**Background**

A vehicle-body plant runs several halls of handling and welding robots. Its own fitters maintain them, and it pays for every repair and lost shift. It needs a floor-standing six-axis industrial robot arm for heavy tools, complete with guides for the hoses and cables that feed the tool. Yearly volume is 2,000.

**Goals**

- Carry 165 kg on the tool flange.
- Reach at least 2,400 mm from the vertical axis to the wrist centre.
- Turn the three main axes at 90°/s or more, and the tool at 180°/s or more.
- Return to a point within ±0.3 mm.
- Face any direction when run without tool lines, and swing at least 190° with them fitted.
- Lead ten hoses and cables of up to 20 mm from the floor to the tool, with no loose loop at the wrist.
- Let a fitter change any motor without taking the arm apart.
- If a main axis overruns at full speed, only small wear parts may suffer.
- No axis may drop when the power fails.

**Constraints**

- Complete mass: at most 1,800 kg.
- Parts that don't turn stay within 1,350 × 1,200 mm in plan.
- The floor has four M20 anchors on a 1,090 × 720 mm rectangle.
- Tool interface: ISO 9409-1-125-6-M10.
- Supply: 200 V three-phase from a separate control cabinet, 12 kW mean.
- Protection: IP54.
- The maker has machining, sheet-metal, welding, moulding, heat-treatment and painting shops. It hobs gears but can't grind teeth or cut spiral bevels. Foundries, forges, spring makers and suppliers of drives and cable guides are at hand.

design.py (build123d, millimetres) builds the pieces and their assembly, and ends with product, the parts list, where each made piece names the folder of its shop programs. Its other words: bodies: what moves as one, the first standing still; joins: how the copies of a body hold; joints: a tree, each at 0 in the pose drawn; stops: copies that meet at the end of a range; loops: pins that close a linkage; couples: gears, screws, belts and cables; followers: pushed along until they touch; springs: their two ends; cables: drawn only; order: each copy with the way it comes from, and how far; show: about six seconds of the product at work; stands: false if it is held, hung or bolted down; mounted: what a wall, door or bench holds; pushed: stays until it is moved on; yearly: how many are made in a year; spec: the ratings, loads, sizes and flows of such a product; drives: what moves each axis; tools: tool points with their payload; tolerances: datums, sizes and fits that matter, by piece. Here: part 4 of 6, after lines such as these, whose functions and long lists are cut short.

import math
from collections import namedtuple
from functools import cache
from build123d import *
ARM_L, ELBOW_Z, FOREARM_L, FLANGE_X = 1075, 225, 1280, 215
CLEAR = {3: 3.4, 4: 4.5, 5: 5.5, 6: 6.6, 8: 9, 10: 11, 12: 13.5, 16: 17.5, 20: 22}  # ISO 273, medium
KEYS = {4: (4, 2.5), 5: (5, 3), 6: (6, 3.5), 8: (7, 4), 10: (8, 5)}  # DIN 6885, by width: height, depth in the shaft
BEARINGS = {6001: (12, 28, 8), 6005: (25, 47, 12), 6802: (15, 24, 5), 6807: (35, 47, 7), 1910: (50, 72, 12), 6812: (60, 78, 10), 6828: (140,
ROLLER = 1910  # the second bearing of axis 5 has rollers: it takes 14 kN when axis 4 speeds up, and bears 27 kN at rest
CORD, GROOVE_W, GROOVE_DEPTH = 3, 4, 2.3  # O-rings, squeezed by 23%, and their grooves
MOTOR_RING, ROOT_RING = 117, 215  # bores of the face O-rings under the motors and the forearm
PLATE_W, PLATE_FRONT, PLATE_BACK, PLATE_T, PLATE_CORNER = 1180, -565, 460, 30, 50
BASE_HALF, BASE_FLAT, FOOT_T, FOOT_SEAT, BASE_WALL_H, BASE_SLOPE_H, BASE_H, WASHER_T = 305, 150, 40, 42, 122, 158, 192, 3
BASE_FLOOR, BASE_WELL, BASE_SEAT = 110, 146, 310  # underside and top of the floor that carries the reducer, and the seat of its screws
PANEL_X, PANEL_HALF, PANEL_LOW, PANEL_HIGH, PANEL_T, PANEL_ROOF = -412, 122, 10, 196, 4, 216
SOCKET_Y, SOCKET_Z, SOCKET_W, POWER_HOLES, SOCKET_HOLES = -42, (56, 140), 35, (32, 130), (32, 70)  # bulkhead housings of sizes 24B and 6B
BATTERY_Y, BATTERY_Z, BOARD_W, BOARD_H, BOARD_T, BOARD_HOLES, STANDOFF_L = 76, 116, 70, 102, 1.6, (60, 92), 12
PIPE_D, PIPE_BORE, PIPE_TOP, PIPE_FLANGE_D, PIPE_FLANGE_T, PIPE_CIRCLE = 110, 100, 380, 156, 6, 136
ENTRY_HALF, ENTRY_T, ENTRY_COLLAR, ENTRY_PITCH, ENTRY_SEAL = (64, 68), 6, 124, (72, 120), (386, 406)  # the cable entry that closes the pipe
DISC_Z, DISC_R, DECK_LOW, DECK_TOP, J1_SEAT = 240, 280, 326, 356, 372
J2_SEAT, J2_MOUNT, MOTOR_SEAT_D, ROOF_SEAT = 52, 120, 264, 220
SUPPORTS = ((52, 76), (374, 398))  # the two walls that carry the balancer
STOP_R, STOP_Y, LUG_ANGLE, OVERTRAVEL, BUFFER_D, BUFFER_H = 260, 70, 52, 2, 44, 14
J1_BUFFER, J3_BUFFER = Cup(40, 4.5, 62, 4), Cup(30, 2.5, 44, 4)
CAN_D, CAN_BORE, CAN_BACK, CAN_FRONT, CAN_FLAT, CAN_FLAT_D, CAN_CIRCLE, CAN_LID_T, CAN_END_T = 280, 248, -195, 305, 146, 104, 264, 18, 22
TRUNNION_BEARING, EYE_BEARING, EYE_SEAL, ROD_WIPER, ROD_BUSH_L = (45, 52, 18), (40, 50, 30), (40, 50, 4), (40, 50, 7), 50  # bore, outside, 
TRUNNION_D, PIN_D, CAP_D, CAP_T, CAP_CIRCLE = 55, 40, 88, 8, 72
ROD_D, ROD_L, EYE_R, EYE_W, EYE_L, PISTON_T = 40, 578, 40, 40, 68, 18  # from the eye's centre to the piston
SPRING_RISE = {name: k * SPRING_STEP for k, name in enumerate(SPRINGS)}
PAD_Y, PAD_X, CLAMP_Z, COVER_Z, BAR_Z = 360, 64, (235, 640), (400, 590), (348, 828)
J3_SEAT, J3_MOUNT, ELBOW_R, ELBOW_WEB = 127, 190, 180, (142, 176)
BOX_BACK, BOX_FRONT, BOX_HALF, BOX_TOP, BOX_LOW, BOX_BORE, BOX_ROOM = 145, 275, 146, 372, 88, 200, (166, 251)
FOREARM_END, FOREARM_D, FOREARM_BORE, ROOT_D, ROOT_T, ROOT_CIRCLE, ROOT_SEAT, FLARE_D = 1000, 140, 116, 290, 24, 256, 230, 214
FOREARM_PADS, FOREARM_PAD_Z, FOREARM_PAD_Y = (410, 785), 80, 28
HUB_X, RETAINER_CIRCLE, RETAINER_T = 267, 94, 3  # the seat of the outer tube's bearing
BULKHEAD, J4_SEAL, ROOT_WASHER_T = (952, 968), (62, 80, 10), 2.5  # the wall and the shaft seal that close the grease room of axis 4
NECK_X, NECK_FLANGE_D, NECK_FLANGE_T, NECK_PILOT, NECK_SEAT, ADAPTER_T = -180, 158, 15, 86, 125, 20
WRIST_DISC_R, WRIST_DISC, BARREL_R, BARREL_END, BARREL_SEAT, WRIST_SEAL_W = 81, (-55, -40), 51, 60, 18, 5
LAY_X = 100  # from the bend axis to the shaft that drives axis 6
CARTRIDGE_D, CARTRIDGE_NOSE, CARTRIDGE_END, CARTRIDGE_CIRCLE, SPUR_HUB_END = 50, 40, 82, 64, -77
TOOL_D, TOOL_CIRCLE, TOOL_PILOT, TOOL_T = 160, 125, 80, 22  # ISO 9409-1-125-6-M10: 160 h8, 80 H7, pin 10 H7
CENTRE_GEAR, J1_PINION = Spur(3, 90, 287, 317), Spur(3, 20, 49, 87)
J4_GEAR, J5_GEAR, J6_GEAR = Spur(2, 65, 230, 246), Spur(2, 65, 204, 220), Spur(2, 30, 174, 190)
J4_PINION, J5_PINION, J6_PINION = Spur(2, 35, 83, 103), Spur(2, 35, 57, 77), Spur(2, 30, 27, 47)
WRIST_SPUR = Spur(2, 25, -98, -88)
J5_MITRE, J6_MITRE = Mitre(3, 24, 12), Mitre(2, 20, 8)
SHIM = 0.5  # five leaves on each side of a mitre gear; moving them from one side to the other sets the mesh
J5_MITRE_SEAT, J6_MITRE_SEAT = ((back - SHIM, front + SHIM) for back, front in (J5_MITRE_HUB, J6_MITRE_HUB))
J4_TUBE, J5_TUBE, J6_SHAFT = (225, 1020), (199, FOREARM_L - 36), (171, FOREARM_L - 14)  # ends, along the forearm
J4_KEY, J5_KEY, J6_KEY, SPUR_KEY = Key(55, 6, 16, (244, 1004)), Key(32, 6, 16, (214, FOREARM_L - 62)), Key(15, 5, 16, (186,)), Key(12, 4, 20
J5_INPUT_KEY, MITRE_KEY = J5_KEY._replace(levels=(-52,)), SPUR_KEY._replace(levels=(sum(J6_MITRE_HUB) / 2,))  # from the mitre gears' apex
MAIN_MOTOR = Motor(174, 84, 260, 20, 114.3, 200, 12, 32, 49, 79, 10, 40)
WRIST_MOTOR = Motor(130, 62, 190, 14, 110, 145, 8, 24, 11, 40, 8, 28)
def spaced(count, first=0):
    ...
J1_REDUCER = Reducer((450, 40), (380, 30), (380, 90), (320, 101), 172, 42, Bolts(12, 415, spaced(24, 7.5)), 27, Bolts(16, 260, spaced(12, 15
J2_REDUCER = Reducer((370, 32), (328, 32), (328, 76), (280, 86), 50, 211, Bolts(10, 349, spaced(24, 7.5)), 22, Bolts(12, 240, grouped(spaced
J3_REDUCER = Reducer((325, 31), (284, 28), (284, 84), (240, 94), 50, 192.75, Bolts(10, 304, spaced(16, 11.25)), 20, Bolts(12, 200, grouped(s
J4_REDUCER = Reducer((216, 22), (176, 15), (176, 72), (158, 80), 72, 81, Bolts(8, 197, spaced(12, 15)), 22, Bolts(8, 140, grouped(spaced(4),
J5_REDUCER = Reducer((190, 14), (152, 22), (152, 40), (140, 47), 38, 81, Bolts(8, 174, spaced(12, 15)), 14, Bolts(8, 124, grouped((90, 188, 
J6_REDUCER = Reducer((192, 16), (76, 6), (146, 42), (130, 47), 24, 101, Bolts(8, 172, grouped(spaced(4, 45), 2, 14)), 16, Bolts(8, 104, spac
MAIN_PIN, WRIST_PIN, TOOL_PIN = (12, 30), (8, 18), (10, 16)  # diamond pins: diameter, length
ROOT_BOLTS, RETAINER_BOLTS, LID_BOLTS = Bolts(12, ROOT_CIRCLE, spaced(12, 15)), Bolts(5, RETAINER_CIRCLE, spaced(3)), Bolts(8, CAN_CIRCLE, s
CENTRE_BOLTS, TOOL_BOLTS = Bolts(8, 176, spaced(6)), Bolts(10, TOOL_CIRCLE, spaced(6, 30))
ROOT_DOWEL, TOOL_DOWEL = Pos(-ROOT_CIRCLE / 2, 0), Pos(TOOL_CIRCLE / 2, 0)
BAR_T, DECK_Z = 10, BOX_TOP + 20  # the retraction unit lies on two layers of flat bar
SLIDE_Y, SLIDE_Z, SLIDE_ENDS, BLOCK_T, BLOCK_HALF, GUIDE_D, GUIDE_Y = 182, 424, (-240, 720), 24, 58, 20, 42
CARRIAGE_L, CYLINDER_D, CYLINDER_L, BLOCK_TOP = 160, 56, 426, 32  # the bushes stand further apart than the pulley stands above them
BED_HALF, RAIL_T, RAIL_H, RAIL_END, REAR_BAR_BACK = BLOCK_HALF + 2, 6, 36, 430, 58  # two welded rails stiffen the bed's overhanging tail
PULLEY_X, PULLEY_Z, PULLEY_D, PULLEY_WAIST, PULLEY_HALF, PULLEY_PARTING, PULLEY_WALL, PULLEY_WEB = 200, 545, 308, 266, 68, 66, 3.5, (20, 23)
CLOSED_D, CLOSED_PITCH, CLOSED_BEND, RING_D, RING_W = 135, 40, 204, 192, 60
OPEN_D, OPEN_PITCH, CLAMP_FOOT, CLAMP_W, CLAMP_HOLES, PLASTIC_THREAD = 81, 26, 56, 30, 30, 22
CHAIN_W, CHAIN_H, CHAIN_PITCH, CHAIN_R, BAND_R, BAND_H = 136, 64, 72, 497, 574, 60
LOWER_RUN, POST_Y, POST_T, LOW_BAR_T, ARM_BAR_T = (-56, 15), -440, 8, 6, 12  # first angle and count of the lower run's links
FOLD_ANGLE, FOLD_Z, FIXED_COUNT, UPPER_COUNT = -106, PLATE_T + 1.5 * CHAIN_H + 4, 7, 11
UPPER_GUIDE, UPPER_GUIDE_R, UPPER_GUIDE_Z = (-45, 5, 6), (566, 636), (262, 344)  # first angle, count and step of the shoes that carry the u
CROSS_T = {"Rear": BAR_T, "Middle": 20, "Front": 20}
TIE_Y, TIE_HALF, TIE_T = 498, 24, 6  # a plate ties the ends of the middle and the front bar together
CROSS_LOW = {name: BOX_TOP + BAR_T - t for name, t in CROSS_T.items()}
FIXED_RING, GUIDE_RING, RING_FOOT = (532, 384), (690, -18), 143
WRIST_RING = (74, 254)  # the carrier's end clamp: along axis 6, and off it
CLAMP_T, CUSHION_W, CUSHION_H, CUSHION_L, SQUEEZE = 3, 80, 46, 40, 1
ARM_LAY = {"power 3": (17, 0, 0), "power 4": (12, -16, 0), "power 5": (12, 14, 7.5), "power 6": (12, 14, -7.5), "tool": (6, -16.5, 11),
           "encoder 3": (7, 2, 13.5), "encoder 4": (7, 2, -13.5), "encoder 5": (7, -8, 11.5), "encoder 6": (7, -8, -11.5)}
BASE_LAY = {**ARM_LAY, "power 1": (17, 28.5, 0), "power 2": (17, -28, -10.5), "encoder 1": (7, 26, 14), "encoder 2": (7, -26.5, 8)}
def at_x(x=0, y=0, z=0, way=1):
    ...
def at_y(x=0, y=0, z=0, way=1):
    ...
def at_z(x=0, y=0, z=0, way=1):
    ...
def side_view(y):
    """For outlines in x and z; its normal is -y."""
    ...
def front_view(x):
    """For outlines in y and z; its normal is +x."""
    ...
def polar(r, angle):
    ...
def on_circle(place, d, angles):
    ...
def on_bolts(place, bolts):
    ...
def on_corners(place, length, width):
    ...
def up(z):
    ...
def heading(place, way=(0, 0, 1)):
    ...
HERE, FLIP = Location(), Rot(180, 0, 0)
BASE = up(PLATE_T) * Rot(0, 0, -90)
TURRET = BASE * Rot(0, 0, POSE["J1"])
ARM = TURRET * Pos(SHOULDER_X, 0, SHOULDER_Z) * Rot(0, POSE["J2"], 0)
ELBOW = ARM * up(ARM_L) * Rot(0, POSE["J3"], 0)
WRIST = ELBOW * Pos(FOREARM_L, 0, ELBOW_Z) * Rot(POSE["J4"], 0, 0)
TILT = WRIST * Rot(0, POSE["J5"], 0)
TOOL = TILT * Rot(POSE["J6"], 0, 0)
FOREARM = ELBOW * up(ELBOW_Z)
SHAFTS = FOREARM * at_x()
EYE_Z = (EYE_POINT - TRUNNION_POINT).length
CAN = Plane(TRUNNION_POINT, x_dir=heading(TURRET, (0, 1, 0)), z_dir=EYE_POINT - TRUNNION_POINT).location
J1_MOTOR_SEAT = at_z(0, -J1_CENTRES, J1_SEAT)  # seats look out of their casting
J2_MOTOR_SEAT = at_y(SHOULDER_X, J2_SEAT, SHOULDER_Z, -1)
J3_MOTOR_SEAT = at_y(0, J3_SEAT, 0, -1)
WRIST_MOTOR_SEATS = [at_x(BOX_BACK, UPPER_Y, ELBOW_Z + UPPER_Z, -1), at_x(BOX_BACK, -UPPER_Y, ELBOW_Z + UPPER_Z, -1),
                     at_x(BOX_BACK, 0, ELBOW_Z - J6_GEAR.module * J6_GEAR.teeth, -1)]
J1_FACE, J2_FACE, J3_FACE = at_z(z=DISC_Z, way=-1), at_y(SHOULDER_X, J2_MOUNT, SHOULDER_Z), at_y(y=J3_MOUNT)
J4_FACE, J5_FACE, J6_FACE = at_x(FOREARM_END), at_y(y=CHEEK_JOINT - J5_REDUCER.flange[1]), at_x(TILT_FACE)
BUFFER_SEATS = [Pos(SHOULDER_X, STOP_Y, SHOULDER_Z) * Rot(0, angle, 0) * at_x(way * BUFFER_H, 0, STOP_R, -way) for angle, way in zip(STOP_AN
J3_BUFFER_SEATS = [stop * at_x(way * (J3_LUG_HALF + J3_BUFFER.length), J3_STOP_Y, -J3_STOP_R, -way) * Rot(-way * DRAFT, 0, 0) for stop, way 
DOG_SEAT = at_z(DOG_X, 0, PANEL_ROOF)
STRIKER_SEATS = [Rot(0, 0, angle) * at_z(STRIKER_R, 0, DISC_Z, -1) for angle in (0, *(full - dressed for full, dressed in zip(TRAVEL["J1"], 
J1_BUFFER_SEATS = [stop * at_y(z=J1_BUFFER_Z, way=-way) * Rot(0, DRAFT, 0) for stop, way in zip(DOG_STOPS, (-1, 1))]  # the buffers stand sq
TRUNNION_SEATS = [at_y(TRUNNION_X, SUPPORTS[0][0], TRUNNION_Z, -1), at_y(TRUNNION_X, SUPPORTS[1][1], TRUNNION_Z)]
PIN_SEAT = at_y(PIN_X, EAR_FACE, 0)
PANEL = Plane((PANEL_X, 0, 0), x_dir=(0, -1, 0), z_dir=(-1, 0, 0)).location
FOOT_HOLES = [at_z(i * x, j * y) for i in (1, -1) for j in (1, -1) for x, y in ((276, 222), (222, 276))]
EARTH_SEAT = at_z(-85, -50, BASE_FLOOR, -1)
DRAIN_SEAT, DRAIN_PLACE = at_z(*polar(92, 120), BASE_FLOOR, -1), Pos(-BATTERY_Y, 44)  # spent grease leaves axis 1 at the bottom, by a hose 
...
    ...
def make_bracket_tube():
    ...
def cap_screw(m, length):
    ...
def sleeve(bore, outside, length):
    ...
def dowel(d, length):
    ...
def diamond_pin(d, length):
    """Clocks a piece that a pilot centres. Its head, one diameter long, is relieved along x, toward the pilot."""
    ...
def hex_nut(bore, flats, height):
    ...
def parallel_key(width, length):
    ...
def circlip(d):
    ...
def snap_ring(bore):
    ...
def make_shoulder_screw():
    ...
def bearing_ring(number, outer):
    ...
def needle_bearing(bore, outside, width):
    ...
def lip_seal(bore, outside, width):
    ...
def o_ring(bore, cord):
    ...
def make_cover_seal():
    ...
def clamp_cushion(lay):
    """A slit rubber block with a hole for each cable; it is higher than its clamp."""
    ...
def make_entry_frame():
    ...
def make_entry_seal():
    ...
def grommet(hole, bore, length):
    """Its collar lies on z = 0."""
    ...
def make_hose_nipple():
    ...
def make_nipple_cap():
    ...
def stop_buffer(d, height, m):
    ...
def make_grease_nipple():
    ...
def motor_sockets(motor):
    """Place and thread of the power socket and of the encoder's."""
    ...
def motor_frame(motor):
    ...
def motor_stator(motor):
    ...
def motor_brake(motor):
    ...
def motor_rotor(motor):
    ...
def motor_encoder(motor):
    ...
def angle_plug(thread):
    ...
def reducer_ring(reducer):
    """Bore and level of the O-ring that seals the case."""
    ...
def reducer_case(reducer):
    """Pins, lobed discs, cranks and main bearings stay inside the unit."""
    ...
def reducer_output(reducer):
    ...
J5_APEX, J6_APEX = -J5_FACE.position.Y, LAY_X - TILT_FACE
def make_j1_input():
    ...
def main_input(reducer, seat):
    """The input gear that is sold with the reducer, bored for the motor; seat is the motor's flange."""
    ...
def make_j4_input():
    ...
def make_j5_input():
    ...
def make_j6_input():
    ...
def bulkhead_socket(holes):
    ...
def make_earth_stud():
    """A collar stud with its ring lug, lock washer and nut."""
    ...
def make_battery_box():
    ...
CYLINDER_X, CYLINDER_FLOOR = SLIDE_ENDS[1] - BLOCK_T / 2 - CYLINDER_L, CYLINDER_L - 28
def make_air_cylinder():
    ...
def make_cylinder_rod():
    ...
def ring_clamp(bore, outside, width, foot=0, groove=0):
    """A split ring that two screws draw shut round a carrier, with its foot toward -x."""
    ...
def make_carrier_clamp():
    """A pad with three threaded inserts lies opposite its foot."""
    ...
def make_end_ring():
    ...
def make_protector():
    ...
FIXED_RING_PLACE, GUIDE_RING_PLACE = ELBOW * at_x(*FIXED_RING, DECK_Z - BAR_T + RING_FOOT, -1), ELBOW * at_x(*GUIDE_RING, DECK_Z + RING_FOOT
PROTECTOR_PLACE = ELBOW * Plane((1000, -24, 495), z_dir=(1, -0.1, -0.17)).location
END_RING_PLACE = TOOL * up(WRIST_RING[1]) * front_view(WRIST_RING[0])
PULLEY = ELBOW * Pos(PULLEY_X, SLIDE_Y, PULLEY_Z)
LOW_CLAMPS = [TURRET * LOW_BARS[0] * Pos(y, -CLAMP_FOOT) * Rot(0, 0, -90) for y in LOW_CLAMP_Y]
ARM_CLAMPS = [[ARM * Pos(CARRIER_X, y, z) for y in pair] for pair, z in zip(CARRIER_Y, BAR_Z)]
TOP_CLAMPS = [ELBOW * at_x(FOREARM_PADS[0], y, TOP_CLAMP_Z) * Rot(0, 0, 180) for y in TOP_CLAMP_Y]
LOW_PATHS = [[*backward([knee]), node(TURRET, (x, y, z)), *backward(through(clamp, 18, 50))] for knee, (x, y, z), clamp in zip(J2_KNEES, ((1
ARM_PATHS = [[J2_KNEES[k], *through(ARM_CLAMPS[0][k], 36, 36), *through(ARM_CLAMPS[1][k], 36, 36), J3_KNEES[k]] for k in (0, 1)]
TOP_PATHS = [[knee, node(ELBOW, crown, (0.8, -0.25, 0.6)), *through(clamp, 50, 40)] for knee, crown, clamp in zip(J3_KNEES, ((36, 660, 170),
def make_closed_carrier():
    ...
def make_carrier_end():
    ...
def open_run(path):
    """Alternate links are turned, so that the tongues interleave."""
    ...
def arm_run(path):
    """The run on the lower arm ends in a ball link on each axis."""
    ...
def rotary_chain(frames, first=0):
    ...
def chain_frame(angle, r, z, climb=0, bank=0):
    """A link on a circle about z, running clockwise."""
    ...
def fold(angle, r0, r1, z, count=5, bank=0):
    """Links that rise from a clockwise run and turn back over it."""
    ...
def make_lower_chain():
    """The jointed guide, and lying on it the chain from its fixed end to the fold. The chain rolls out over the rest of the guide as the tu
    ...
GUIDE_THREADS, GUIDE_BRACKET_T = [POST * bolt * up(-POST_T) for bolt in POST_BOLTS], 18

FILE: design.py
def make_upper_guide():
    """Shoes on a band, with a bracket for the post. The chain's upper run slides on their floors, inside their walls."""
    (first, count, step), (inside, wall), (floor, top) = UPPER_GUIDE, UPPER_GUIDE_R, UPPER_GUIDE_Z
    x, y, low = GUIDE_THREADS[0].position
    with BuildPart() as guide:
        shoe = outline([(inside, floor - 6), (wall + 8, floor - 6, 10), (wall + 8, top, 3), (wall, top, 3), (wall, floor, 4), (inside, floor)])
        revolve([Rot(0, 0, first + k * step) * Plane.XZ.location * shoe for k in range(count)], Axis.Z, step - 1)
        revolve(Rot(0, 0, first + 1) * Plane.XZ.location * outline(oblong(wall + 2, wall + 6, floor + 6, floor + 6 + BAND_H)), Axis.Z, count * step - 3)
        prism([(x - 33, y), (x + 18, y), (x + 18, y + GUIDE_BRACKET_T), (x - 21, y + GUIDE_BRACKET_T)], up(low - 12), 112)
        drilled(GUIDE_THREADS, 8, GUIDE_BRACKET_T)
    return guide.part


CHAIN_END_HOLES = [LOW_BAR_CLAMPING[1], LOW_BAR_CLAMPING[3]]
CHAIN_END = TURRET * LOW_BARS[1] * Pos(sum(hole.position.X for hole in CHAIN_END_HOLES) / 2, -CHAIN_H / 2 - 8)
CHAIN_END_THREADS = [TURRET * LOW_BARS[1] * hole * up(-LOW_BAR_T) for hole in CHAIN_END_HOLES]


def upper_frames():
    frames = fold(FOLD_ANGLE, CHAIN_R - 14, CHAIN_R - 22, FOLD_Z, bank=12)
    top, end = frames[-1].position, CHAIN_END.position
    for k in range(1, UPPER_COUNT + 1):
        share = k / UPPER_COUNT
        angle = FOLD_ANGLE + (math.degrees(math.atan2(end.Y, end.X)) - FOLD_ANGLE) * share
        r = math.hypot(top.X, top.Y) * (1 - share) + math.hypot(end.X, end.Y) * share
        frames.append(chain_frame(angle, r, top.Z + (end.Z - top.Z) * math.sin(share * math.pi / 2), 180, 12 * (share - 1)))
    return frames


def make_upper_chain():
    with BuildPart() as chain:
        rotary_chain(upper_frames())
        prism(oblong(-72, 72, CHAIN_H / 2 + 8 - PLASTIC_THREAD, CHAIN_H / 2 + 8), CHAIN_END * up(-20), 40)  # end bracket
        drilled(CHAIN_END_THREADS, 8, PLASTIC_THREAD)
    return chain.part


MAST_T = 8
REAR_PLANE = Plane((-750, -170, 445), x_dir=(0, -1, 0), z_dir=(-0.83, 0, 0.55)).location
REAR_END = REAR_PLANE * chain_frame(90, CHAIN_R, 0) * up(-170 - SUPPORTS[0][0] + MAST_T) * FLIP
STAY_PATH, STAY_END = [(0, 325), (0, 0), (120, 0)], at_x(0, 257) * Rot(0, 0, -53)
REAR_THREADS, STAY_THREADS = ([end * Pos(x, 0) for x in (-58, 58)] for end in (REAR_END, STAY_END))
STAY_NIPPLES = [STAY_END * Pos(x, 0) * FLIP for x in (-10, 10)]


def rear_frames():
    """The second chain leans behind the turret."""
    frames = [chain_frame(90, CHAIN_R, 0) * up(-k * CHAIN_PITCH) for k in (2, 1)] + [chain_frame(90 - k * CHAIN_STEP, CHAIN_R, 0) for k in range(7)]
    turn = 90 - 7 * CHAIN_STEP
    radius = CHAIN_PITCH * 5 / math.pi
    for k in range(6):
        low, reach = polar(radius, 36 * k)
        frames.append(chain_frame(turn - math.degrees(reach / CHAIN_R), CHAIN_R - 4 * k, low - radius, -36 * k))
    frames += [chain_frame(turn + k * CHAIN_STEP, CHAIN_R - 20 - 4 * k, -2 * radius - 9 * k * k / 2, -180 + 7 * k) for k in range(1, 6)]
    return [REAR_PLANE * frame for frame in frames]


def make_rear_chain():
    with BuildPart() as chain:
        rotary_chain(rear_frames())
        for end in (REAR_END, STAY * STAY_END):  # end brackets
            for side in (-1, 1):
                prism(oblong(side * 60 - 11, side * 60 + 11, -20, 20), end, -40)
        drilled(REAR_THREADS + [STAY * hole for hole in STAY_THREADS], 8, PLASTIC_THREAD)
    return chain.part


def make_chain_stay():
    with BuildPart() as stay:
        folded(STAY_PATH, MAST_T, -75, 60)
        prism([(-75, -1), (-25, -1), (-25, 60, 40), (60, 240, 40), (60, STAY_PATH[0][1], 10), (-10, STAY_PATH[0][1], 20), (-75, 220, 40)], at_x(130, way=-1), 140, Mode.INTERSECT)
        drilled([hole * up(MAST_T) for hole in STAY_HOLES + STAY_THREADS], CLEAR[8], MAST_T)
        drilled(STAY_NIPPLES, 10, MAST_T)  # M10
    return stay.part


def make_chain_mast():
    """Holds the second chain on the inner support."""
    holes = [(hole.position.X, hole.position.Z) for hole in MAST_HOLES + REAR_THREADS]
    with BuildPart() as mast:
        prism([(-342, 480, 10), (-342, 596, 10), (-410, 610, 20), (-446, 760, 60), (-414, 924, 12), (-452, 930, 12), (-540, 800, 14), (-470, 590, 40), (-384, 480, 10)], HERE, MAST_T)
        drilled([Pos(x, z, MAST_T) for x, z in holes], CLEAR[8], MAST_T)
        drilled([Pos(REAR_END.position.X, REAR_END.position.Z, MAST_T)], 44, MAST_T)
    return mast.part


# ================================================================ where the drives lie
def in_mesh(place, teeth, mate, mate_teeth):
    """Turns a gear about its axis until it meshes with one that is placed; both have a tooth on +x. Mitre gears share their origin."""
    def contact(frame, other):
        way = other.position - frame.position
        way = way if way.length > 1 else -heading(other)
        return math.degrees(math.atan2(way.dot(heading(frame, (0, 1, 0))), way.dot(heading(frame, (1, 0, 0)))))

    share = 0.5 - contact(mate, place) * mate_teeth / 360
    return place * Rot(0, 0, (contact(place, mate) - share * 360 / teeth) % (360 / teeth))


J1_UNIT, J2_UNIT, J3_UNIT = TURRET * J1_FACE, TURRET * J2_FACE, ELBOW * J3_FACE
J4_UNIT, J5_UNIT, J6_UNIT = FOREARM * J4_FACE, TILT * J5_FACE, TILT * J6_FACE
J1_OUT, J2_OUT, J3_OUT = BASE * J1_FACE, ARM * at_y(y=J2_MOUNT), ARM * up(ARM_L) * J3_FACE
J4_OUT, J5_OUT, J6_OUT = WRIST * at_x(FOREARM_END - FOREARM_L), WRIST * J5_FACE, TOOL * J6_FACE
REDUCERS = {"J1": (J1_REDUCER, J1_UNIT, J1_OUT), "J2": (J2_REDUCER, J2_UNIT, J2_OUT), "J3": (J3_REDUCER, J3_UNIT, J3_OUT),
            "J4": (J4_REDUCER, J4_UNIT, J4_OUT), "J5": (J5_REDUCER, J5_UNIT, J5_OUT), "J6": (J6_REDUCER, J6_UNIT, J6_OUT)}
MAIN_MOTORS = [seat * FLIP * Rot(0, 0, 180) for seat in (TURRET * J1_MOTOR_SEAT, TURRET * J2_MOTOR_SEAT, ELBOW * J3_MOTOR_SEAT)]
WRIST_MOTORS = [ELBOW * seat * FLIP * Rot(0, 0, turn) for seat, turn in zip(WRIST_MOTOR_SEATS, (0, 0, 90))]
MOTORS = [(place, MAIN_MOTOR) for place in MAIN_MOTORS] + [(place, WRIST_MOTOR) for place in WRIST_MOTORS]
PLUG_TURNS = ((-90, -90), (-90, -90), (-90, -90), (180, 180), (180, 180), (180, 180))
POWER_PLUGS, ENCODER_PLUGS = ([place * motor_sockets(motor)[k][0] * Rot(0, 0, turns[k]) for (place, motor), turns in zip(MOTORS, PLUG_TURNS)] for k in (0, 1))
MAIN_ROTORS = [in_mesh(TURRET * J1_MOTOR_SEAT, J1_PINION.teeth, TURRET * up(J1_SEAT), CENTRE_GEAR.teeth) * FLIP, *MAIN_MOTORS[1:]]
WRIST_ROTORS = [in_mesh(place, small.teeth, SHAFTS, large.teeth) for place, small, large in zip(WRIST_MOTORS, (J4_PINION, J5_PINION, J6_PINION), (J4_GEAR, J5_GEAR, J6_GEAR))]
APEX = SHAFTS * up(FOREARM_L)
J5_DRIVEN = in_mesh(WRIST * at_y(), J5_MITRE.teeth, APEX, J5_MITRE.teeth)
CARTRIDGES = [TILT * at_y(x, way=-1) for x in (0, LAY_X)]
IDLER_SEAT = TILT * at_y(LAY_X / 2, way=-1)
CROSS_SHAFT = in_mesh(CARTRIDGES[0], J6_MITRE.teeth, APEX, J6_MITRE.teeth)
IDLER = in_mesh(IDLER_SEAT, WRIST_SPUR.teeth, CROSS_SHAFT, WRIST_SPUR.teeth)
LAY_SHAFT = in_mesh(CARTRIDGES[1], WRIST_SPUR.teeth, IDLER, WRIST_SPUR.teeth)
J6_DRIVEN = in_mesh(TILT * at_x(LAY_X, way=-1), J6_MITRE.teeth, LAY_SHAFT, J6_MITRE.teeth)
ROD = CAN * up(EYE_Z - ROD_L)
EYE = CAN * at_x(z=EYE_Z)
SLIDE = ELBOW * Pos(0, SLIDE_Y, SLIDE_Z) * front_view(0)
CARRIAGE = SLIDE * up(CARRIAGE_X)
END_BLOCKS = [SLIDE * up(SLIDE_ENDS[0] + BLOCK_T / 2), SLIDE * up(SLIDE_ENDS[1] - BLOCK_T / 2) * Rot(0, 180, 0)]
TOOL_FACE = TOOL * at_x(FLANGE_X)
FORK = TOOL * Plane((FLANGE_X - STUB_D, 0, WRIST_RING[1]), x_dir=(0, 0, 1), z_dir=(0, -1, 0)).location
PANEL_FACE = BASE * PANEL * up(PANEL_T)
BOARD = BASE * PANEL * BATTERY_PLACE * up(-STANDOFF_L) * Rot(0, 180, 0)
SOCKETS = [*[PANEL_FACE * place for place in SOCKET_PLACES], ELBOW * OUTLET_PLACE]
CLAMP_SEATS = [TURRET * TURRET_CLAMP * Rot(0, 180, 0), *[ARM * Pos(0, PAD_Y, z) for z in CLAMP_Z], ELBOW * ELBOW_CLAMP, BASE * BASE_CLAMP]
CUSHIONS = {1: "Clamp cushion-1", 2: "Clamp cushion-2", 4: "Clamp cushion-3", 5: "Base cushion-1"}  # the clamps that grip the harness; the third only guides it
HARNESS_CLAMPS = [seat * Pos(0, CLAMP_T * (k in CUSHIONS)) for k, seat in enumerate(CLAMP_SEATS, 1)]
CUSHION_PLACES = [HARNESS_CLAMPS[k - 1] * Pos(0, CUSHION_H / 2) * Rot(0, 0, turn) for k, turn in zip(CUSHIONS, (0, 180, 180, 0))]
ENTRY = TURRET * Rot(0, 0, 180)
HOSE_NIPPLES = [BASE * DRAIN_SEAT, BASE * PANEL * DRAIN_PLACE * FLIP, *[TURRET * STAY * place for place in STAY_NIPPLES]]
NIPPLE_CAPS = [nipple * FLIP * up(t) for nipple, t in zip(HOSE_NIPPLES[1:], (PANEL_T, MAST_T, MAST_T))]
GREASE_NIPPLES = [*[TURRET * seat for seat in TURRET_GREASE], *[ELBOW * seat for seat in ELBOW_GREASE], FOREARM * J4_GREASE, TILT * J6_GREASE,
                  *[TURRET * seat * PIN_GREASE for seat in TRUNNION_SEATS], ARM * PIN_SEAT * PIN_GREASE]
BEARING_PLACES = {6828: [TURRET * up(DECK_LOW)], 6812: [SHAFTS * up(HUB_X)], 6807: [SHAFTS * up(J5_HUB_END), SHAFTS * up(J5_SEAT - 7)],
                  6802: [SHAFTS * up(J5_TUBE[0])], 6901: [SHAFTS * up(J6_SEAT + z) for z in (0, BEARINGS[6901][2])], ROLLER: [WRIST * at_y(y=BARREL_END - BARREL_SEAT)],
                  6001: [*[place * up(z) for place in CARTRIDGES for z in (-CARTRIDGE_NOSE - 8, SPUR_HUB_END)], IDLER_SEAT * up(WRIST_SPUR.start)],
                  6005: [PULLEY * up(-PULLEY_HALF), PULLEY * up(PULLEY_HALF - 12)]}


def heads(frame, holes, grip):
    return [frame * hole * up(grip) for hole in holes]


def case_heads(axis):
    reducer, place, _ = REDUCERS[axis]
    return on_bolts(place * up(reducer.head_seat), reducer.case_bolts)


def output_heads(axis, grip):
    reducer, _, place = REDUCERS[axis]
    return on_bolts(place * up(reducer.out[1] + grip), reducer.out_bolts)


def motor_heads(*numbers):
    return [head for place, motor in (MOTORS[k] for k in numbers) for head in on_circle(place * FLIP * up(motor.flange_t), motor.circle, spaced(4, 45))]


def cap_heads(frame, seats):
    return [head for seat in seats for head in on_circle(frame * seat * up(CAP_T), CAP_CIRCLE, spaced(4, 45))]


def deck_heads(centres, z, way):
    return [ELBOW * at_z(x, y, z, way) for x, y in centres]


# ISO 4762 cap screws of class 12.9: thread, length, body, and the place of each head.
# All threads in metal, the draw screws, piston nut and rod eye too, are set with medium thread lock; it also seals the forearm screws and the grease plugs.
# Keyed hubs are set with retaining compound.
# The connector panel, the cable entry and the bearing cartridges are bedded in flange sealant.
# Screws in aluminium are tightened to 90 N m (M12), 50 N m (M10) and 25 N m (M8): a forearm screw then pulls 45 kN, half of what its thread holds.
SCREWS = {
    "Foot bolt": (20, 70, "base", heads(BASE, FOOT_HOLES, FOOT_T + WASHER_T)),
    "J1 output screw": (16, 55, "base", output_heads("J1", 29)),
    "Pipe screw": (6, 16, "base", on_circle(BASE * at_z(z=BASE_FLOOR - PIPE_FLANGE_T, way=-1), PIPE_CIRCLE, spaced(4, 45))),
    "Panel screw": (6, 12, "base", heads(PANEL_FACE, PANEL_HOLES, 0)),
    "Socket screw": (4, 8, "base", on_corners(SOCKETS[0] * up(4), *POWER_HOLES) + on_corners(SOCKETS[1] * up(4), *SOCKET_HOLES)),
    "Battery box screw": (3, 12, "base", on_corners(PANEL_FACE * BATTERY_PLACE * up(3), *BOARD_HOLES)),
    "Board screw": (3, 6, "base", on_corners(BOARD * up(BOARD_T), *BOARD_HOLES)),
    "Floor screw": (8, 20, "base", heads(up(PLATE_T), CHAIN_HOLES, 5) + heads(POST, POST_HOLES, POST_T)),
    "Post screw": (8, 25, "base", heads(POST, POST_BOLTS, 0)),
    "Base clamp screw": (8, 20, "base", heads(BASE, BASE_CLAMP_HOLES, 2 * CLAMP_T)),
    "Base buffer screw": (8, 16, "base", heads(BASE, J1_BUFFER_SEATS, J1_BUFFER.floor)),
    "Striker screw": (10, 80, "turret", heads(TURRET, STRIKER_SEATS[:1], STRIKER_HEAD)),
    "Entry screw": (6, 16, "turret", heads(TURRET, ENTRY_HOLES, ENTRY_T)),
    "Stay screw": (8, 20, "turret", heads(TURRET * STAY, STAY_HOLES, MAST_T)),
    "J1 case screw": (12, 45, "turret", case_heads("J1")),

    "Centre gear screw": (8, 40, "J1 input", heads(TURRET, CENTRE_HEADS, 0)),
    "J2 case screw": (10, 40, "turret", case_heads("J2")),
    "Turret motor screw": (12, 40, "turret", motor_heads(0, 1)),
    "Trunnion screw": (6, 20, "turret", cap_heads(TURRET, TRUNNION_SEATS)),
    "Turret clamp screw": (8, 20, "turret", heads(TURRET, TURRET_CLAMP_HOLES, 2 * CLAMP_T)),
    "Turret bar screw": (8, 20, "turret", heads(TURRET, LOW_BAR_HOLES, LOW_BAR_T) + heads(TURRET, MAST_HOLES, MAST_T)),
    "Low clamp screw": (8, 25, "turret", heads(TURRET * LOW_BARS[0], LOW_BAR_CLAMPING, 0)),
    "Chain end screw": (8, 25, "turret", heads(HERE, CHAIN_END_THREADS, LOW_BAR_T) + heads(TURRET, REAR_THREADS, MAST_T)),
    "Stay end screw": (8, 25, "turret", heads(TURRET * STAY, STAY_THREADS, MAST_T)),
    "Lid screw": (8, 30, "can", on_bolts(CAN * up(CAN_FRONT + CAN_LID_T), LID_BOLTS)),
    "Jack hole screw": (12, 20, "can", [CAN * up(CAN_BACK) * JACK_SEAT]),
    "J2 output screw": (12, 50, "arm", output_heads("J2", 32)),
    "J3 output screw": (12, 50, "arm", output_heads("J3", 32)),
    "Arm vent screw": (6, 10, "arm", heads(ARM, ARM_VENTS, 0)),
    "Eye pin screw": (6, 20, "arm", cap_heads(ARM, [PIN_SEAT])),
    "Arm cover screw": (8, 16, "arm", heads(ARM, arm_pads(*COVER_Z), ARM_COVER_T) + heads(ARM, arm_pads(CLAMP_Z[1]), CLAMP_T)),
    "Arm harness screw": (8, 20, "arm", heads(ARM, arm_pads(CLAMP_Z[0]), 2 * CLAMP_T)),
    "Arm bar screw": (8, 25, "arm", heads(ARM, arm_pads(*BAR_Z), ARM_BAR_T)),
    "Arm clamp screw": (8, 30, "arm", [ARM * up(z) * hole for z, holes in zip(BAR_Z, ARM_BAR_CLAMPING) for hole in holes]),
    "J3 case screw": (10, 40, "elbow", case_heads("J3")),
    "J3 motor screw": (12, 40, "elbow", motor_heads(2)),
    "Wrist motor screw": (8, 25, "elbow", motor_heads(3, 4, 5)),
    "Forearm screw": (12, 50, "elbow", on_bolts(SHAFTS * up(BOX_FRONT + ROOT_T + ROOT_WASHER_T), ROOT_BOLTS)),
    "Elbow buffer screw": (8, 20, "elbow", heads(ELBOW, J3_BUFFER_SEATS, J3_BUFFER.floor)),
    "Retainer screw": (5, 12, "elbow", on_bolts(FOREARM * at_x(HUB_X - RETAINER_T, way=-1), RETAINER_BOLTS)),
    "J4 case screw": (8, 40, "elbow", case_heads("J4")),
    "Guard screw": (5, 12, "elbow", heads(J4_UNIT, GUARD_SCREWS, 0)),
    "Elbow vent screw": (6, 10, "elbow", [ELBOW * ELBOW_VENT]),
    "Outlet screw": (4, 10, "elbow", on_corners(SOCKETS[2] * up(4), *SOCKET_HOLES)),
    "Elbow clamp screw": (8, 20, "elbow", heads(ELBOW, ELBOW_CLAMP_HOLES, 2 * CLAMP_T)),
    "Rear bar screw": (10, 25, "elbow", heads(ELBOW, BOX_TOP_HOLES, BAR_T)),
    "Spacer screw": (10, 90, "elbow", heads(FOREARM, forearm_pad_holes(FOREARM_PADS[0]), SPACER_L + CROSS_T["Middle"])),
    "Bed screw": (8, 20, "elbow", deck_heads(under_rods(*(bar[0] for bar in CROSS_BARS.values())), DECK_Z, 1)),
    "Block screw": (8, 20, "elbow", deck_heads(under_rods(*SLIDE_ENDS), DECK_Z - BAR_T, -1)),
    "Guide ring screw": (8, 30, "elbow", deck_heads(RING_HOLES[1], DECK_Z - BAR_T, -1)),
    "Fixed ring screw": (8, 40, "elbow", deck_heads(RING_HOLES[0], CROSS_LOW["Front"], -1)),
    "Top clamp screw": (8, 40, "elbow", deck_heads(TOP_CLAMP_HOLES, BOX_TOP + BAR_T, 1)),
    "Tie screw": (8, 30, "elbow", deck_heads(TIE_HOLES, BOX_TOP + BAR_T, 1)),
    "Guide rod screw": (8, 30, "elbow", [block * rod * up(-BLOCK_T) * FLIP for block in END_BLOCKS for rod in GUIDE_PLACES]),
    "Carriage screw": (8, 25, "carriage", heads(CARRIAGE, CARRIAGE_THREADS, BAR_T)),
    "Axle screw": (8, 20, "carriage", [PULLEY * AXLE_END * up(7)]),
    "J4 output screw": (8, 50, "wrist", output_heads("J4", ADAPTER_T + NECK_FLANGE_T)),
    "J4 vent screw": (6, 10, "wrist", [WRIST * at_x() * J4_VENT]),
    "J5 output screw": (8, 25, "wrist", output_heads("J5", 12)),
    "J5 case screw": (8, 35, "tilt", on_bolts(J5_UNIT * FLIP * up(CHEEK_CAP_T + CHEEK_WASHER_T), J5_REDUCER.case_bolts)),
    "Cheek screw": (10, 25, "tilt", heads(TILT, CHEEK_HEADS, 0)),
    "Cartridge screw": (5, 12, "tilt", [head for place in CARTRIDGES for head in on_circle(place * FLIP * up(CARTRIDGE_END), CARTRIDGE_CIRCLE, spaced(4, 45))]),
    "Gear cover screw": (5, 16, "tilt", heads(TILT, COVER_HEADS, 0)),
    "Wrist grease screw": (6, 8, "tilt", [TILT * COVER_PLUG, J5_UNIT * CHEEK_PLUG]),
    "J6 vent screw": (6, 6, "tilt", [J6_UNIT * J6_VENT]),
    "J6 case screw": (8, 30, "tilt", case_heads("J6")),
    "J6 output screw": (8, 25, "tool", output_heads("J6", TOOL_T - 9)),
    "Tool screw": (10, 20, "tool", on_bolts(TOOL_FACE * up(BAR_T), TOOL_BOLTS)),
    "End ring screw": (8, 25, "tool", heads(FORK, FORK_EYES, 0)),
}
DRAW_SCREWS = [rotor * up(MAIN_MOTOR.tip + 8) for rotor in MAIN_ROTORS] + [WRIST_ROTORS[2] * up(J6_PINION.end)]


def screws(name):
    m, length, _, places = SCREWS[name]
    return [place * cap_screw(m, length) for place in places]


def rings(number, outer):
    return [place * bearing_ring(number, outer) for place in BEARING_PLACES[number]]


def reducer_seal(axis):
    reducer, place, _ = REDUCERS[axis]
    bore, level = reducer_ring(reducer)
    return place * up(level) * o_ring(bore, CORD)


def face_seal(face, ring):
    return face * up(CORD / 2 - GROOVE_DEPTH) * o_ring(ring, CORD)


def output_seal(axis):
    reducer, _, place = REDUCERS[axis]
    return face_seal(place * up(reducer.out[1]), reducer.seal)


def keys_on(key, *shafts):
    return [shaft * at_x(key.shaft / 2 - KEYS[key.width][1], 0, z) * parallel_key(key.width, key.length) for shaft in shafts for z in key.levels]


def output_pins(*axes):
    pins = []
    for reducer, _, out in (REDUCERS[axis] for axis in axes):
        d, length = output_pin(reducer)
        pins += copied(diamond_pin(d, length), dowel_place(out * up(reducer.out[1] + d - length), reducer))
    return pins


def shims(seat, bore, outside, *shafts):
    return [shaft * up(z) * sleeve(bore + 0.1, outside, SHIM) for shaft in shafts for z in (seat[0], seat[1] - SHIM)]


def copied(piece, places):
    return [place * piece for place in places]


if __name__ == "__main__":
    assembly = Compound(children=[
        HERE * make_floor_plate(),  # Floor plate-1
        BASE * make_base(),  # Base-1
        BASE * make_cable_pipe(),  # Cable pipe-1
        BASE * up(BASE_FLOOR - PIPE_FLANGE_T) * make_pipe_flange(),  # Pipe flange-1
        BASE * up(PIPE_RING_Z) * o_ring(PIPE_D - 2 * GROOVE_DEPTH, CORD),  # Pipe O-ring-1
        *copied(sleeve(21, 37, WASHER_T), heads(BASE, FOOT_HOLES, FOOT_T)),  # Foot washer
        BASE * PANEL * make_connector_panel(),  # Connector panel-1
        SOCKETS[0] * bulkhead_socket(POWER_HOLES),  # Power socket-1
        *copied(bulkhead_socket(SOCKET_HOLES), SOCKETS[1:]),  # Panel socket
        PANEL_FACE * BATTERY_PLACE * make_battery_box(),  # Battery box-1
        *copied(hex_nut(3, 5.5, STANDOFF_L), on_corners(BOARD * up(-STANDOFF_L), *BOARD_HOLES)),  # Standoff
        BASE * EARTH_SEAT * make_earth_stud(),  # Earth stud-1
        *copied(make_hose_nipple(), HOSE_NIPPLES),  # Hose nipple
        *copied(make_nipple_cap(), NIPPLE_CAPS),  # Nipple cap
        BASE * at_z(z=PIPE_FOOT, way=-1) * grommet(PIPE_BORE, PIPE_BORE - 8, 25),  # Pipe liner-1
        BASE * DOG_SEAT * make_stop_dog(),  # Stop dog-1
        BASE * DOG_SEAT * make_shoulder_screw(),  # Dog screw-1
        *copied(make_base_buffer(), heads(BASE, J1_BUFFER_SEATS, 0)),  # Base buffer
        TURRET * STRIKER_SEATS[0] * make_striker(),  # Striker-1
        TURRET * make_entry_frame(),  # Entry frame-1
        ENTRY * make_entry_seal(),  # Entry seal-1
        BOARD * make_battery_board(),  # Battery board-1
        TURRET * make_turret(),  # Turret-1
        TURRET * make_centre_gear(),  # Centre gear-1
        MAIN_ROTORS[0] * make_j1_pinion(),  # J1 pinion-1
        TURRET * up(DECK_LOW + 33) * FLIP * lip_seal(PIPE_D, 130, 12),  # Pipe seal-1
        *copied(stop_buffer(BUFFER_D, BUFFER_H, 10), heads(TURRET, BUFFER_SEATS, 0)),  # Stop buffer
        *copied(make_elbow_buffer(), heads(ELBOW, J3_BUFFER_SEATS, 0)),  # Elbow buffer
        *copied(make_grease_nipple(), GREASE_NIPPLES),  # Grease nipple
        CAN * make_balancer_can(),  # Balancer can-1
        CAN * up(CAN_BACK) * make_balancer_end(),  # Balancer end-1
        CAN * up(CAN_FRONT) * make_balancer_lid(),  # Balancer lid-1
        CAN * up(CAN_FRONT - 42) * sleeve(ROD_D, ROD_D + 4, ROD_BUSH_L),  # Rod bush-1
        CAN * up(CAN_FRONT + WIPER_SEAT) * lip_seal(*ROD_WIPER),  # Rod wiper-1
        *copied(needle_bearing(*TRUNNION_BEARING), heads(CAN, CAN_FLATS, -TRUNNION_BEARING[2])),  # Trunnion bearing
        ROD * make_balancer_rod(),  # Balancer rod-1
        ROD * make_balancer_piston(),  # Balancer piston-1
        ROD * up(NUT_SEAT - 18) * hex_nut(20, 30, 18),  # Piston nut-1
        ROD * up(PISTON_BAND[1]) * sleeve(PISTON_BAND[0], CAN_BORE - 0.2, 9.7),  # Piston band-1
        ROD * make_outer_spring(),  # Outer spring-1
        ROD * up(SPRING_RISE["Middle"]) * make_middle_spring(),  # Middle spring-1
        ROD * up(SPRING_RISE["Inner"]) * make_inner_spring(),  # Inner spring-1
        EYE * make_rod_eye(),  # Rod eye-1
        EYE * up(-EYE_BEARING[2] / 2) * needle_bearing(*EYE_BEARING),  # Eye bearing-1
        *copied(lip_seal(*EYE_SEAL), heads(EYE, [FLIP, HERE], EYE_BEARING[2] / 2)),  # Eye seal
        *copied(make_trunnion_pin(), heads(TURRET, TRUNNION_SEATS, 0)),  # Trunnion pin
        ARM * PIN_SEAT * make_eye_pin(),  # Eye pin-1
        ARM * make_lower_arm(),  # Lower arm-1
        ARM * at_y(0, PAD_Y, sum(COVER_Z) / 2) * make_arm_cover(),  # Arm cover-1
        *copied(make_harness_clamp(), HARNESS_CLAMPS),  # Harness clamp
        *copied(make_clamp_plate(), [CLAMP_SEATS[k - 1] * at_y() for k in CUSHIONS]),  # Clamp plate
        *copied(clamp_cushion(ARM_LAY), CUSHION_PLACES[:-1]),  # Clamp cushion
        CUSHION_PLACES[-1] * clamp_cushion(BASE_LAY),  # Base cushion-1
        SOCKETS[2] * up(-APRON_T) * FLIP * grommet(OUTLET_D, ARM_LAY["tool"][0], 12),  # Outlet grommet-1
        ELBOW * make_elbow_housing(),  # Elbow housing-1
        FOREARM * make_forearm(),  # Forearm-1
        face_seal(SHAFTS * up(BOX_FRONT), ROOT_RING),  # Forearm O-ring-1
        *copied(sleeve(13, 24, ROOT_WASHER_T), on_bolts(SHAFTS * up(BOX_FRONT + ROOT_T), ROOT_BOLTS)),  # Forearm washer
        SHAFTS * up(BULKHEAD[1] - J4_SEAL[2]) * lip_seal(*J4_SEAL),  # J4 seal-1
        SHAFTS * up(HUB_X - RETAINER_T) * make_bearing_retainer(),  # Bearing retainer-1
        J4_UNIT * make_guard_ring(),  # Guard ring-1
        SHAFTS * make_j4_tube(),  # J4 tube-1
        SHAFTS * make_j5_tube(),  # J5 tube-1
        SHAFTS * make_j6_shaft(),  # J6 shaft-1
        SHAFTS * make_j6_stub(),  # J6 stub-1
        SHAFTS * up(J6_SEAM + 0.5) * make_steady_bush(),  # Steady bush-1
        *copied(o_ring(*STEADY_RING), [SHAFTS * up(J6_SEAM + 0.5 + z) for z in STEADY_GROOVES]),  # Steady O-ring
        SHAFTS * make_j4_gear(),  # J4 gear-1
        SHAFTS * make_j5_gear(),  # J5 gear-1
        SHAFTS * make_j6_gear(),  # J6 gear-1
        WRIST_ROTORS[0] * make_j4_pinion(),  # J4 pinion-1
        WRIST_ROTORS[1] * make_j5_pinion(),  # J5 pinion-1
        WRIST_ROTORS[2] * make_j6_pinion(),  # J6 pinion-1
        WRIST * at_x() * make_wrist_adapter(),  # Wrist adapter-1
        WRIST * at_x(ADAPTER_RING_X) * o_ring(NECK_PILOT - 2 * GROOVE_DEPTH, CORD),  # Adapter O-ring-1
        WRIST * make_wrist_housing(),  # Wrist housing-1
        TILT * make_tilt_housing(),  # Tilt housing-1
        TILT * make_gear_cover(),  # Gear cover-1
        TILT * COVER_FACE * up(COVER_CORD / 2 - COVER_GROOVE_DEPTH) * make_cover_seal(),  # Cover seal-1
        TILT * make_wrist_cheek(),  # Wrist cheek-1
        J5_UNIT * make_cheek_cover(),  # Cheek cover-1
        *copied(sleeve(8.4, 15, CHEEK_WASHER_T), heads(J5_UNIT, CHEEK_CAP_HEADS, 0)),  # Cheek washer
        *copied(make_j5_mitre_gear(), [APEX, J5_DRIVEN]),  # J5 mitre gear
        *copied(make_j6_mitre_gear(), [APEX, J6_DRIVEN]),  # J6 mitre gear
        *copied(make_mitre_shaft(), [CROSS_SHAFT, LAY_SHAFT]),  # Mitre shaft
        *copied(make_wrist_spur_gear(), [CROSS_SHAFT, LAY_SHAFT]),  # Wrist spur gear
        *copied(make_bearing_cartridge(), CARTRIDGES),  # Bearing cartridge
        IDLER * make_idler_gear(),  # Idler gear-1
        IDLER_SEAT * make_idler_stud(),  # Idler stud-1
        TOOL_FACE * make_tool_flange(),  # Tool flange-1
        J1_UNIT * reducer_case(J1_REDUCER),  # J1 reducer case-1
        J1_OUT * reducer_output(J1_REDUCER),  # J1 reducer output-1
        reducer_seal("J1"),  # J1 O-ring-1
        output_seal("J1"),  # J1 output O-ring-1
        J2_UNIT * reducer_case(J2_REDUCER),  # J2 reducer case-1
        J2_OUT * reducer_output(J2_REDUCER),  # J2 reducer output-1
        reducer_seal("J2"),  # J2 O-ring-1
        output_seal("J2"),  # J2 output O-ring-1
        J3_UNIT * reducer_case(J3_REDUCER),  # J3 reducer case-1
        J3_OUT * reducer_output(J3_REDUCER),  # J3 reducer output-1
        reducer_seal("J3"),  # J3 O-ring-1
        output_seal("J3"),  # J3 output O-ring-1
        J4_UNIT * reducer_case(J4_REDUCER),  # J4 reducer case-1
        J4_OUT * reducer_output(J4_REDUCER),  # J4 reducer output-1
        reducer_seal("J4"),  # J4 O-ring-1
        output_seal("J4"),  # J4 output O-ring-1
        J5_UNIT * reducer_case(J5_REDUCER),  # J5 reducer case-1
        J5_OUT * reducer_output(J5_REDUCER),  # J5 reducer output-1
        reducer_seal("J5"),  # J5 O-ring-1
        output_seal("J5"),  # J5 output O-ring-1
        J6_UNIT * reducer_case(J6_REDUCER),  # J6 reducer case-1
        J6_OUT * reducer_output(J6_REDUCER),  # J6 reducer output-1
        reducer_seal("J6"),  # J6 O-ring-1
        J1_UNIT * make_j1_input(),  # J1 reducer input-1
        MAIN_ROTORS[1] * up(J2_MOUNT - J2_SEAT) * main_input(J2_REDUCER, J2_SEAT - J2_MOUNT),  # J2 reducer input-1
        MAIN_ROTORS[2] * up(J3_MOUNT - J3_SEAT) * main_input(J3_REDUCER, J3_SEAT - J3_MOUNT),  # J3 reducer input-1
        J4_UNIT * make_j4_input(),  # J4 reducer input-1
        J5_DRIVEN * up(-J5_APEX) * make_j5_input(),  # J5 reducer input-1
        J6_DRIVEN * FLIP * up(-J6_APEX) * make_j6_input(),  # J6 reducer input-1
        *copied(motor_frame(MAIN_MOTOR), MAIN_MOTORS),  # Main motor frame
        *copied(motor_stator(MAIN_MOTOR), MAIN_MOTORS),  # Main motor stator
        *copied(motor_rotor(MAIN_MOTOR), MAIN_ROTORS),  # Main motor rotor
        *copied(motor_brake(MAIN_MOTOR), MAIN_MOTORS),  # Main motor brake
        *copied(motor_encoder(MAIN_MOTOR), MAIN_MOTORS),  # Main motor encoder
        *copied(motor_frame(WRIST_MOTOR), WRIST_MOTORS),  # Wrist motor frame
        *copied(motor_stator(WRIST_MOTOR), WRIST_MOTORS),  # Wrist motor stator
        *copied(motor_rotor(WRIST_MOTOR), WRIST_ROTORS),  # Wrist motor rotor
        *copied(motor_brake(WRIST_MOTOR), WRIST_MOTORS),  # Wrist motor brake
        *copied(motor_encoder(WRIST_MOTOR), WRIST_MOTORS),  # Wrist motor encoder
        *copied(o_ring(MOTOR_RING, CORD), heads(HERE, MAIN_MOTORS + WRIST_MOTORS, CORD / 2 - GROOVE_DEPTH)),  # Motor O-ring
        *copied(angle_plug(MAIN_MOTOR.plug), POWER_PLUGS[:3]),  # Main power plug
        *copied(angle_plug(WRIST_MOTOR.plug), POWER_PLUGS[3:]),  # Power plug
        *copied(angle_plug(16), ENCODER_PLUGS),  # Encoder plug
        *rings(6001, outer=False),  # Bearing 6001 inner ring
        *rings(6001, outer=True),  # Bearing 6001 outer ring
        *rings(6005, outer=False),  # Bearing 6005 inner ring
        *rings(6005, outer=True),  # Bearing 6005 outer ring
        *rings(6802, outer=False),  # Bearing 6802 inner ring
        *rings(6802, outer=True),  # Bearing 6802 outer ring
        *rings(6807, outer=False),  # Bearing 6807 inner ring
        *rings(6807, outer=True),  # Bearing 6807 outer ring
        *rings(ROLLER, outer=False),  # Bearing 1910 inner ring
        *rings(ROLLER, outer=True),  # Bearing 1910 outer ring

        *rings(6812, outer=False),  # Bearing 6812 inner ring
        *rings(6812, outer=True),  # Bearing 6812 outer ring
        *rings(6828, outer=False),  # Bearing 6828 inner ring
        *rings(6828, outer=True),  # Bearing 6828 outer ring
        *rings(6901, outer=False),  # Bearing 6901 inner ring
        *rings(6901, outer=True),  # Bearing 6901 outer ring
        WRIST * at_y(y=BARREL_END, way=-1) * lip_seal(CARTRIDGE_D, BEARINGS[ROLLER][1], WRIST_SEAL_W),  # Wrist seal-1
        *keys_on(J4_KEY, SHAFTS),  # Key 6x16
        *keys_on(J5_KEY, SHAFTS),  # Key 6x16
        *keys_on(J5_INPUT_KEY, J5_DRIVEN),  # Key 6x16
        *keys_on(J6_KEY, SHAFTS),  # Key 5x16
        *keys_on(SPUR_KEY, CROSS_SHAFT, LAY_SHAFT),  # Key 4x20
        *keys_on(MITRE_KEY, APEX, J6_DRIVEN),  # Key 4x20
        SHAFTS * up(J4_GEAR.start) * FLIP * circlip(55),  # Circlip 55-1
        *copied(circlip(32), [SHAFTS * up(J5_GEAR.start) * FLIP, APEX * up(J5_MITRE_SEAT[1]), J5_DRIVEN * up(J5_MITRE_SEAT[1])]),  # Circlip 32
        SHAFTS * up(J6_GEAR.start) * FLIP * circlip(15),  # Circlip 15-1
        *copied(circlip(12), [place * up(WRIST_SPUR.start) * FLIP for place in (CROSS_SHAFT, LAY_SHAFT, IDLER_SEAT)]),  # Circlip 12
        *copied(circlip(12), heads(HERE, [APEX, J6_DRIVEN], J6_MITRE_SEAT[1])),  # Circlip 12
        *shims(J5_MITRE_SEAT, J5_KEY.shaft, 40, APEX, J5_DRIVEN),  # Shim 32
        *shims(J6_MITRE_SEAT, MITRE_KEY.shaft, 18, APEX, J6_DRIVEN),  # Shim 12
        SHAFTS * up(J6_PAIR_END) * sleeve(12.1, 15, MITRE_SPACER_L),  # Mitre spacer-1
        SHAFTS * up(J5_SEAT) * snap_ring(47),  # Snap ring 47-1
        SHAFTS * up(J6_PAIR_END) * snap_ring(24),  # Snap ring 24-1
        IDLER * up(WRIST_SPUR.start) * FLIP * snap_ring(28),  # Snap ring 28-1
        SHAFTS * SEAM_PIN * up(-8) * sleeve(2.4, 4, 16),  # Spring pin-1
        *output_pins("J1", "J2", "J3"),  # Output dowel
        *output_pins("J4", "J5", "J6"),  # Wrist dowel
        WRIST * ADAPTER_PIN * diamond_pin(*WRIST_PIN),  # Wrist dowel-4
        TOOL_FACE * BRACKET_DOWELS[0] * up(TOOL_PIN[0] - TOOL_PIN[1]) * diamond_pin(*TOOL_PIN),  # Bracket dowel-1
        SHAFTS * ROOT_DOWEL * up(BOX_FRONT - 12) * diamond_pin(12, 24),  # Forearm dowel-1
        *copied(dowel(8, 30), heads(TILT, CHEEK_DOWELS, -8)),  # Cheek dowel
        up(PLATE_T) * make_lower_chain(),  # Lower chain-1
        HERE * make_upper_chain(),  # Upper chain-1
        TURRET * make_rear_chain(),  # Rear chain-1
        up(PLATE_T + 5) * LOWER_LINKS[-1] * Rot(0, 0, -3) * make_chain_band(),  # Chain band-1
        POST * make_chain_post(),  # Chain post-1
        HERE * make_upper_guide(),  # Upper guide-1
        TURRET * STAY * make_chain_stay(),  # Chain stay-1
        TURRET * side_view(SUPPORTS[0][0]) * make_chain_mast(),  # Chain mast-1
        *copied(make_turret_bar(), [TURRET * bar for bar in LOW_BARS]),  # Turret bar
        ARM * up(BAR_Z[0]) * make_lower_clamp_bar(),  # Lower clamp bar-1
        ARM * up(BAR_Z[1]) * make_upper_clamp_bar(),  # Upper clamp bar-1
        *copied(make_carrier_clamp(), LOW_CLAMPS + ARM_CLAMPS[0] + ARM_CLAMPS[1] + TOP_CLAMPS),  # Carrier clamp
        HERE * open_run(LOW_PATHS[0]),  # Outer carrier loop-1
        HERE * open_run(LOW_PATHS[1]),  # Inner carrier loop-1
        HERE * arm_run(ARM_PATHS[0]),  # Outer carrier run-1
        HERE * arm_run(ARM_PATHS[1]),  # Inner carrier run-1
        HERE * open_run(TOP_PATHS[0]),  # Outer carrier arch-1
        HERE * open_run(TOP_PATHS[1]),  # Inner carrier arch-1
        HERE * make_closed_carrier(),  # Closed carrier-1
        END_RING_PLACE * make_carrier_end(),  # Carrier end-1
        FIXED_RING_PLACE * ring_clamp(CLOSED_D, RING_D - 10, RING_W, RING_FOOT),  # Fixed ring-1
        GUIDE_RING_PLACE * ring_clamp(CLOSED_D + 10, RING_D + 4, RING_W + 20, RING_FOOT, 4),  # Guide ring-1
        PROTECTOR_PLACE * make_protector(),  # Protector-1
        END_RING_PLACE * make_end_ring(),  # End ring-1
        ELBOW * up(CROSS_LOW["Rear"]) * make_rear_bar(),  # Rear bar-1
        ELBOW * up(CROSS_LOW["Middle"]) * make_middle_bar(),  # Middle bar-1
        ELBOW * up(CROSS_LOW["Front"]) * make_front_bar(),  # Front bar-1
        ELBOW * up(CROSS_LOW["Front"] - TIE_T) * make_tie_plate(),  # Tie plate-1
        *copied(make_bar_spacer(), heads(FOREARM, forearm_pad_holes(FOREARM_PADS[0]), 0)),  # Bar spacer
        ELBOW * up(DECK_Z - BAR_T) * make_slide_bed(),  # Slide bed-1
        *copied(make_bed_rail(), [ELBOW * up(DECK_Z - BAR_T) * side_view(SLIDE_Y + y) for y in (-BED_HALF, BED_HALF + RAIL_T)]),  # Bed rail
        *copied(make_end_block(), END_BLOCKS),  # End block
        *copied(make_guide_rod(), heads(END_BLOCKS[0], GUIDE_PLACES, -GUIDE_SOCKET)),  # Guide rod
        CARRIAGE * make_carriage(),  # Carriage-1
        *copied(sleeve(GUIDE_D, GUIDE_D + 3, 25), [CARRIAGE * rod * up(z) for z in (1, CARRIAGE_L - 26) for rod in GUIDE_PLACES]),  # Carriage bush
        SLIDE * up(CYLINDER_X) * make_air_cylinder(),  # Air cylinder-1
        CARRIAGE * up(CARRIAGE_L) * make_cylinder_rod(),  # Cylinder rod-1
        END_BLOCKS[1] * up(-BLOCK_T - 10) * hex_nut(36, 46, 10),  # Cylinder nut-1
        ELBOW * Pos(CARRIAGE_X, SLIDE_Y, SLIDE_Z + BLOCK_TOP) * make_pulley_plate(),  # Pulley plate-1
        PULLEY * make_pulley_axle(),  # Pulley axle-1
        PULLEY * AXLE_END * make_axle_cap(),  # Axle cap-1
        *copied(make_pulley_half(), [PULLEY * FLIP, PULLEY]),  # Pulley half
        TOOL_FACE * make_tool_bracket(),  # Tool bracket-1
        TOOL_FACE * make_centring_ring(),  # Centring ring-1
        TOOL_FACE * at_x(STUB_START, 0, -STUB_D / 2) * make_bracket_tube(),  # Bracket tube-1
        FORK * make_ring_fork(),  # Ring fork-1
        *copied(cap_screw(8, 20), DRAW_SCREWS),  # Draw screw
        WRIST_ROTORS[0] * up(J4_PINION.end) * cap_screw(8, 80),  # J4 draw screw-1
        WRIST_ROTORS[1] * up(J5_PINION.end) * cap_screw(8, 50),  # J5 draw screw-1
        *screws("Foot bolt"),  # Foot bolt
        *screws("J1 output screw"),  # J1 output screw
        *screws("Pipe screw"),  # Pipe screw
        *screws("Panel screw"),  # Panel screw
        *screws("Socket screw"),  # Socket screw
        *screws("Battery box screw"),  # Battery box screw
        *screws("Board screw"),  # Board screw
        *screws("Floor screw"),  # Floor screw
        *screws("Post screw"),  # Post screw
        *screws("Base clamp screw"),  # Base clamp screw
        *screws("Base buffer screw"),  # Base buffer screw
        *screws("Striker screw"),  # Striker screw
        *screws("Entry screw"),  # Entry screw
        *screws("Stay screw"),  # Stay screw
        *screws("J1 case screw"),  # J1 case screw
        *screws("Centre gear screw"),  # Centre gear screw
        *screws("J2 case screw"),  # J2 case screw
        *screws("Turret motor screw"),  # Turret motor screw
        *screws("Trunnion screw"),  # Trunnion screw
        *screws("Turret clamp screw"),  # Turret clamp screw
        *screws("Turret bar screw"),  # Turret bar screw
        *screws("Low clamp screw"),  # Low clamp screw
        *screws("Chain end screw"),  # Chain end screw
        *screws("Stay end screw"),  # Stay end screw
        *screws("Lid screw"),  # Lid screw
        *screws("Jack hole screw"),  # Jack hole screw
        *screws("J2 output screw"),  # J2 output screw
        *screws("J3 output screw"),  # J3 output screw
        *screws("Arm vent screw"),  # Arm vent screw
        *screws("Eye pin screw"),  # Eye pin screw
        *screws("Arm cover screw"),  # Arm cover screw
        *screws("Arm harness screw"),  # Arm harness screw
        *screws("Arm bar screw"),  # Arm bar screw
        *screws("Arm clamp screw"),  # Arm clamp screw
        *screws("J3 case screw"),  # J3 case screw
        *screws("J3 motor screw"),  # J3 motor screw
        *screws("Wrist motor screw"),  # Wrist motor screw
        *screws("Forearm screw"),  # Forearm screw
        *screws("Elbow buffer screw"),  # Elbow buffer screw
        *screws("Retainer screw"),  # Retainer screw
        *screws("J4 case screw"),  # J4 case screw
        *screws("Guard screw"),  # Guard screw
        *screws("Elbow vent screw"),  # Elbow vent screw
        *screws("Outlet screw"),  # Outlet screw
        *screws("Elbow clamp screw"),  # Elbow clamp screw
        *screws("Rear bar screw"),  # Rear bar screw
        *screws("Spacer screw"),  # Spacer screw
        *screws("Bed screw"),  # Bed screw
        *screws("Block screw"),  # Block screw
        *screws("Guide ring screw"),  # Guide ring screw
        *screws("Fixed ring screw"),  # Fixed ring screw
        *screws("Top clamp screw"),  # Top clamp screw
        *screws("Tie screw"),  # Tie screw
        *screws("Guide rod screw"),  # Guide rod screw
        *screws("Carriage screw"),  # Carriage screw
        *screws("Axle screw"),  # Axle screw
        *screws("J4 output screw"),  # J4 output screw
        *screws("J4 vent screw"),  # J4 vent screw
        *screws("J5 output screw"),  # J5 output screw
        *screws("J5 case screw"),  # J5 case screw
        *screws("Cheek screw"),  # Cheek screw
        *screws("Cartridge screw"),  # Cartridge screw
        *screws("Gear cover screw"),  # Gear cover screw
        *screws("Wrist grease screw"),  # Wrist grease screw
        *screws("J6 vent screw"),  # J6 vent screw
        *screws("J6 case screw"),  # J6 case screw
        *screws("J6 output screw"),  # J6 output screw
        *screws("Tool screw"),  # Tool screw
        *screws("End ring screw"),  # End ring screw
    ])


# ================================================================ cables
YELLOW, BLACK, BRIGHT, DARK, POLYAMIDE = "#f0d012 paint", "black paint", "ground steel", "blackened steel", "#26272b plastic"
FRAMES = {"base": BASE, "turret": TURRET, "arm": ARM, "elbow": ELBOW, "tool": TOOL}
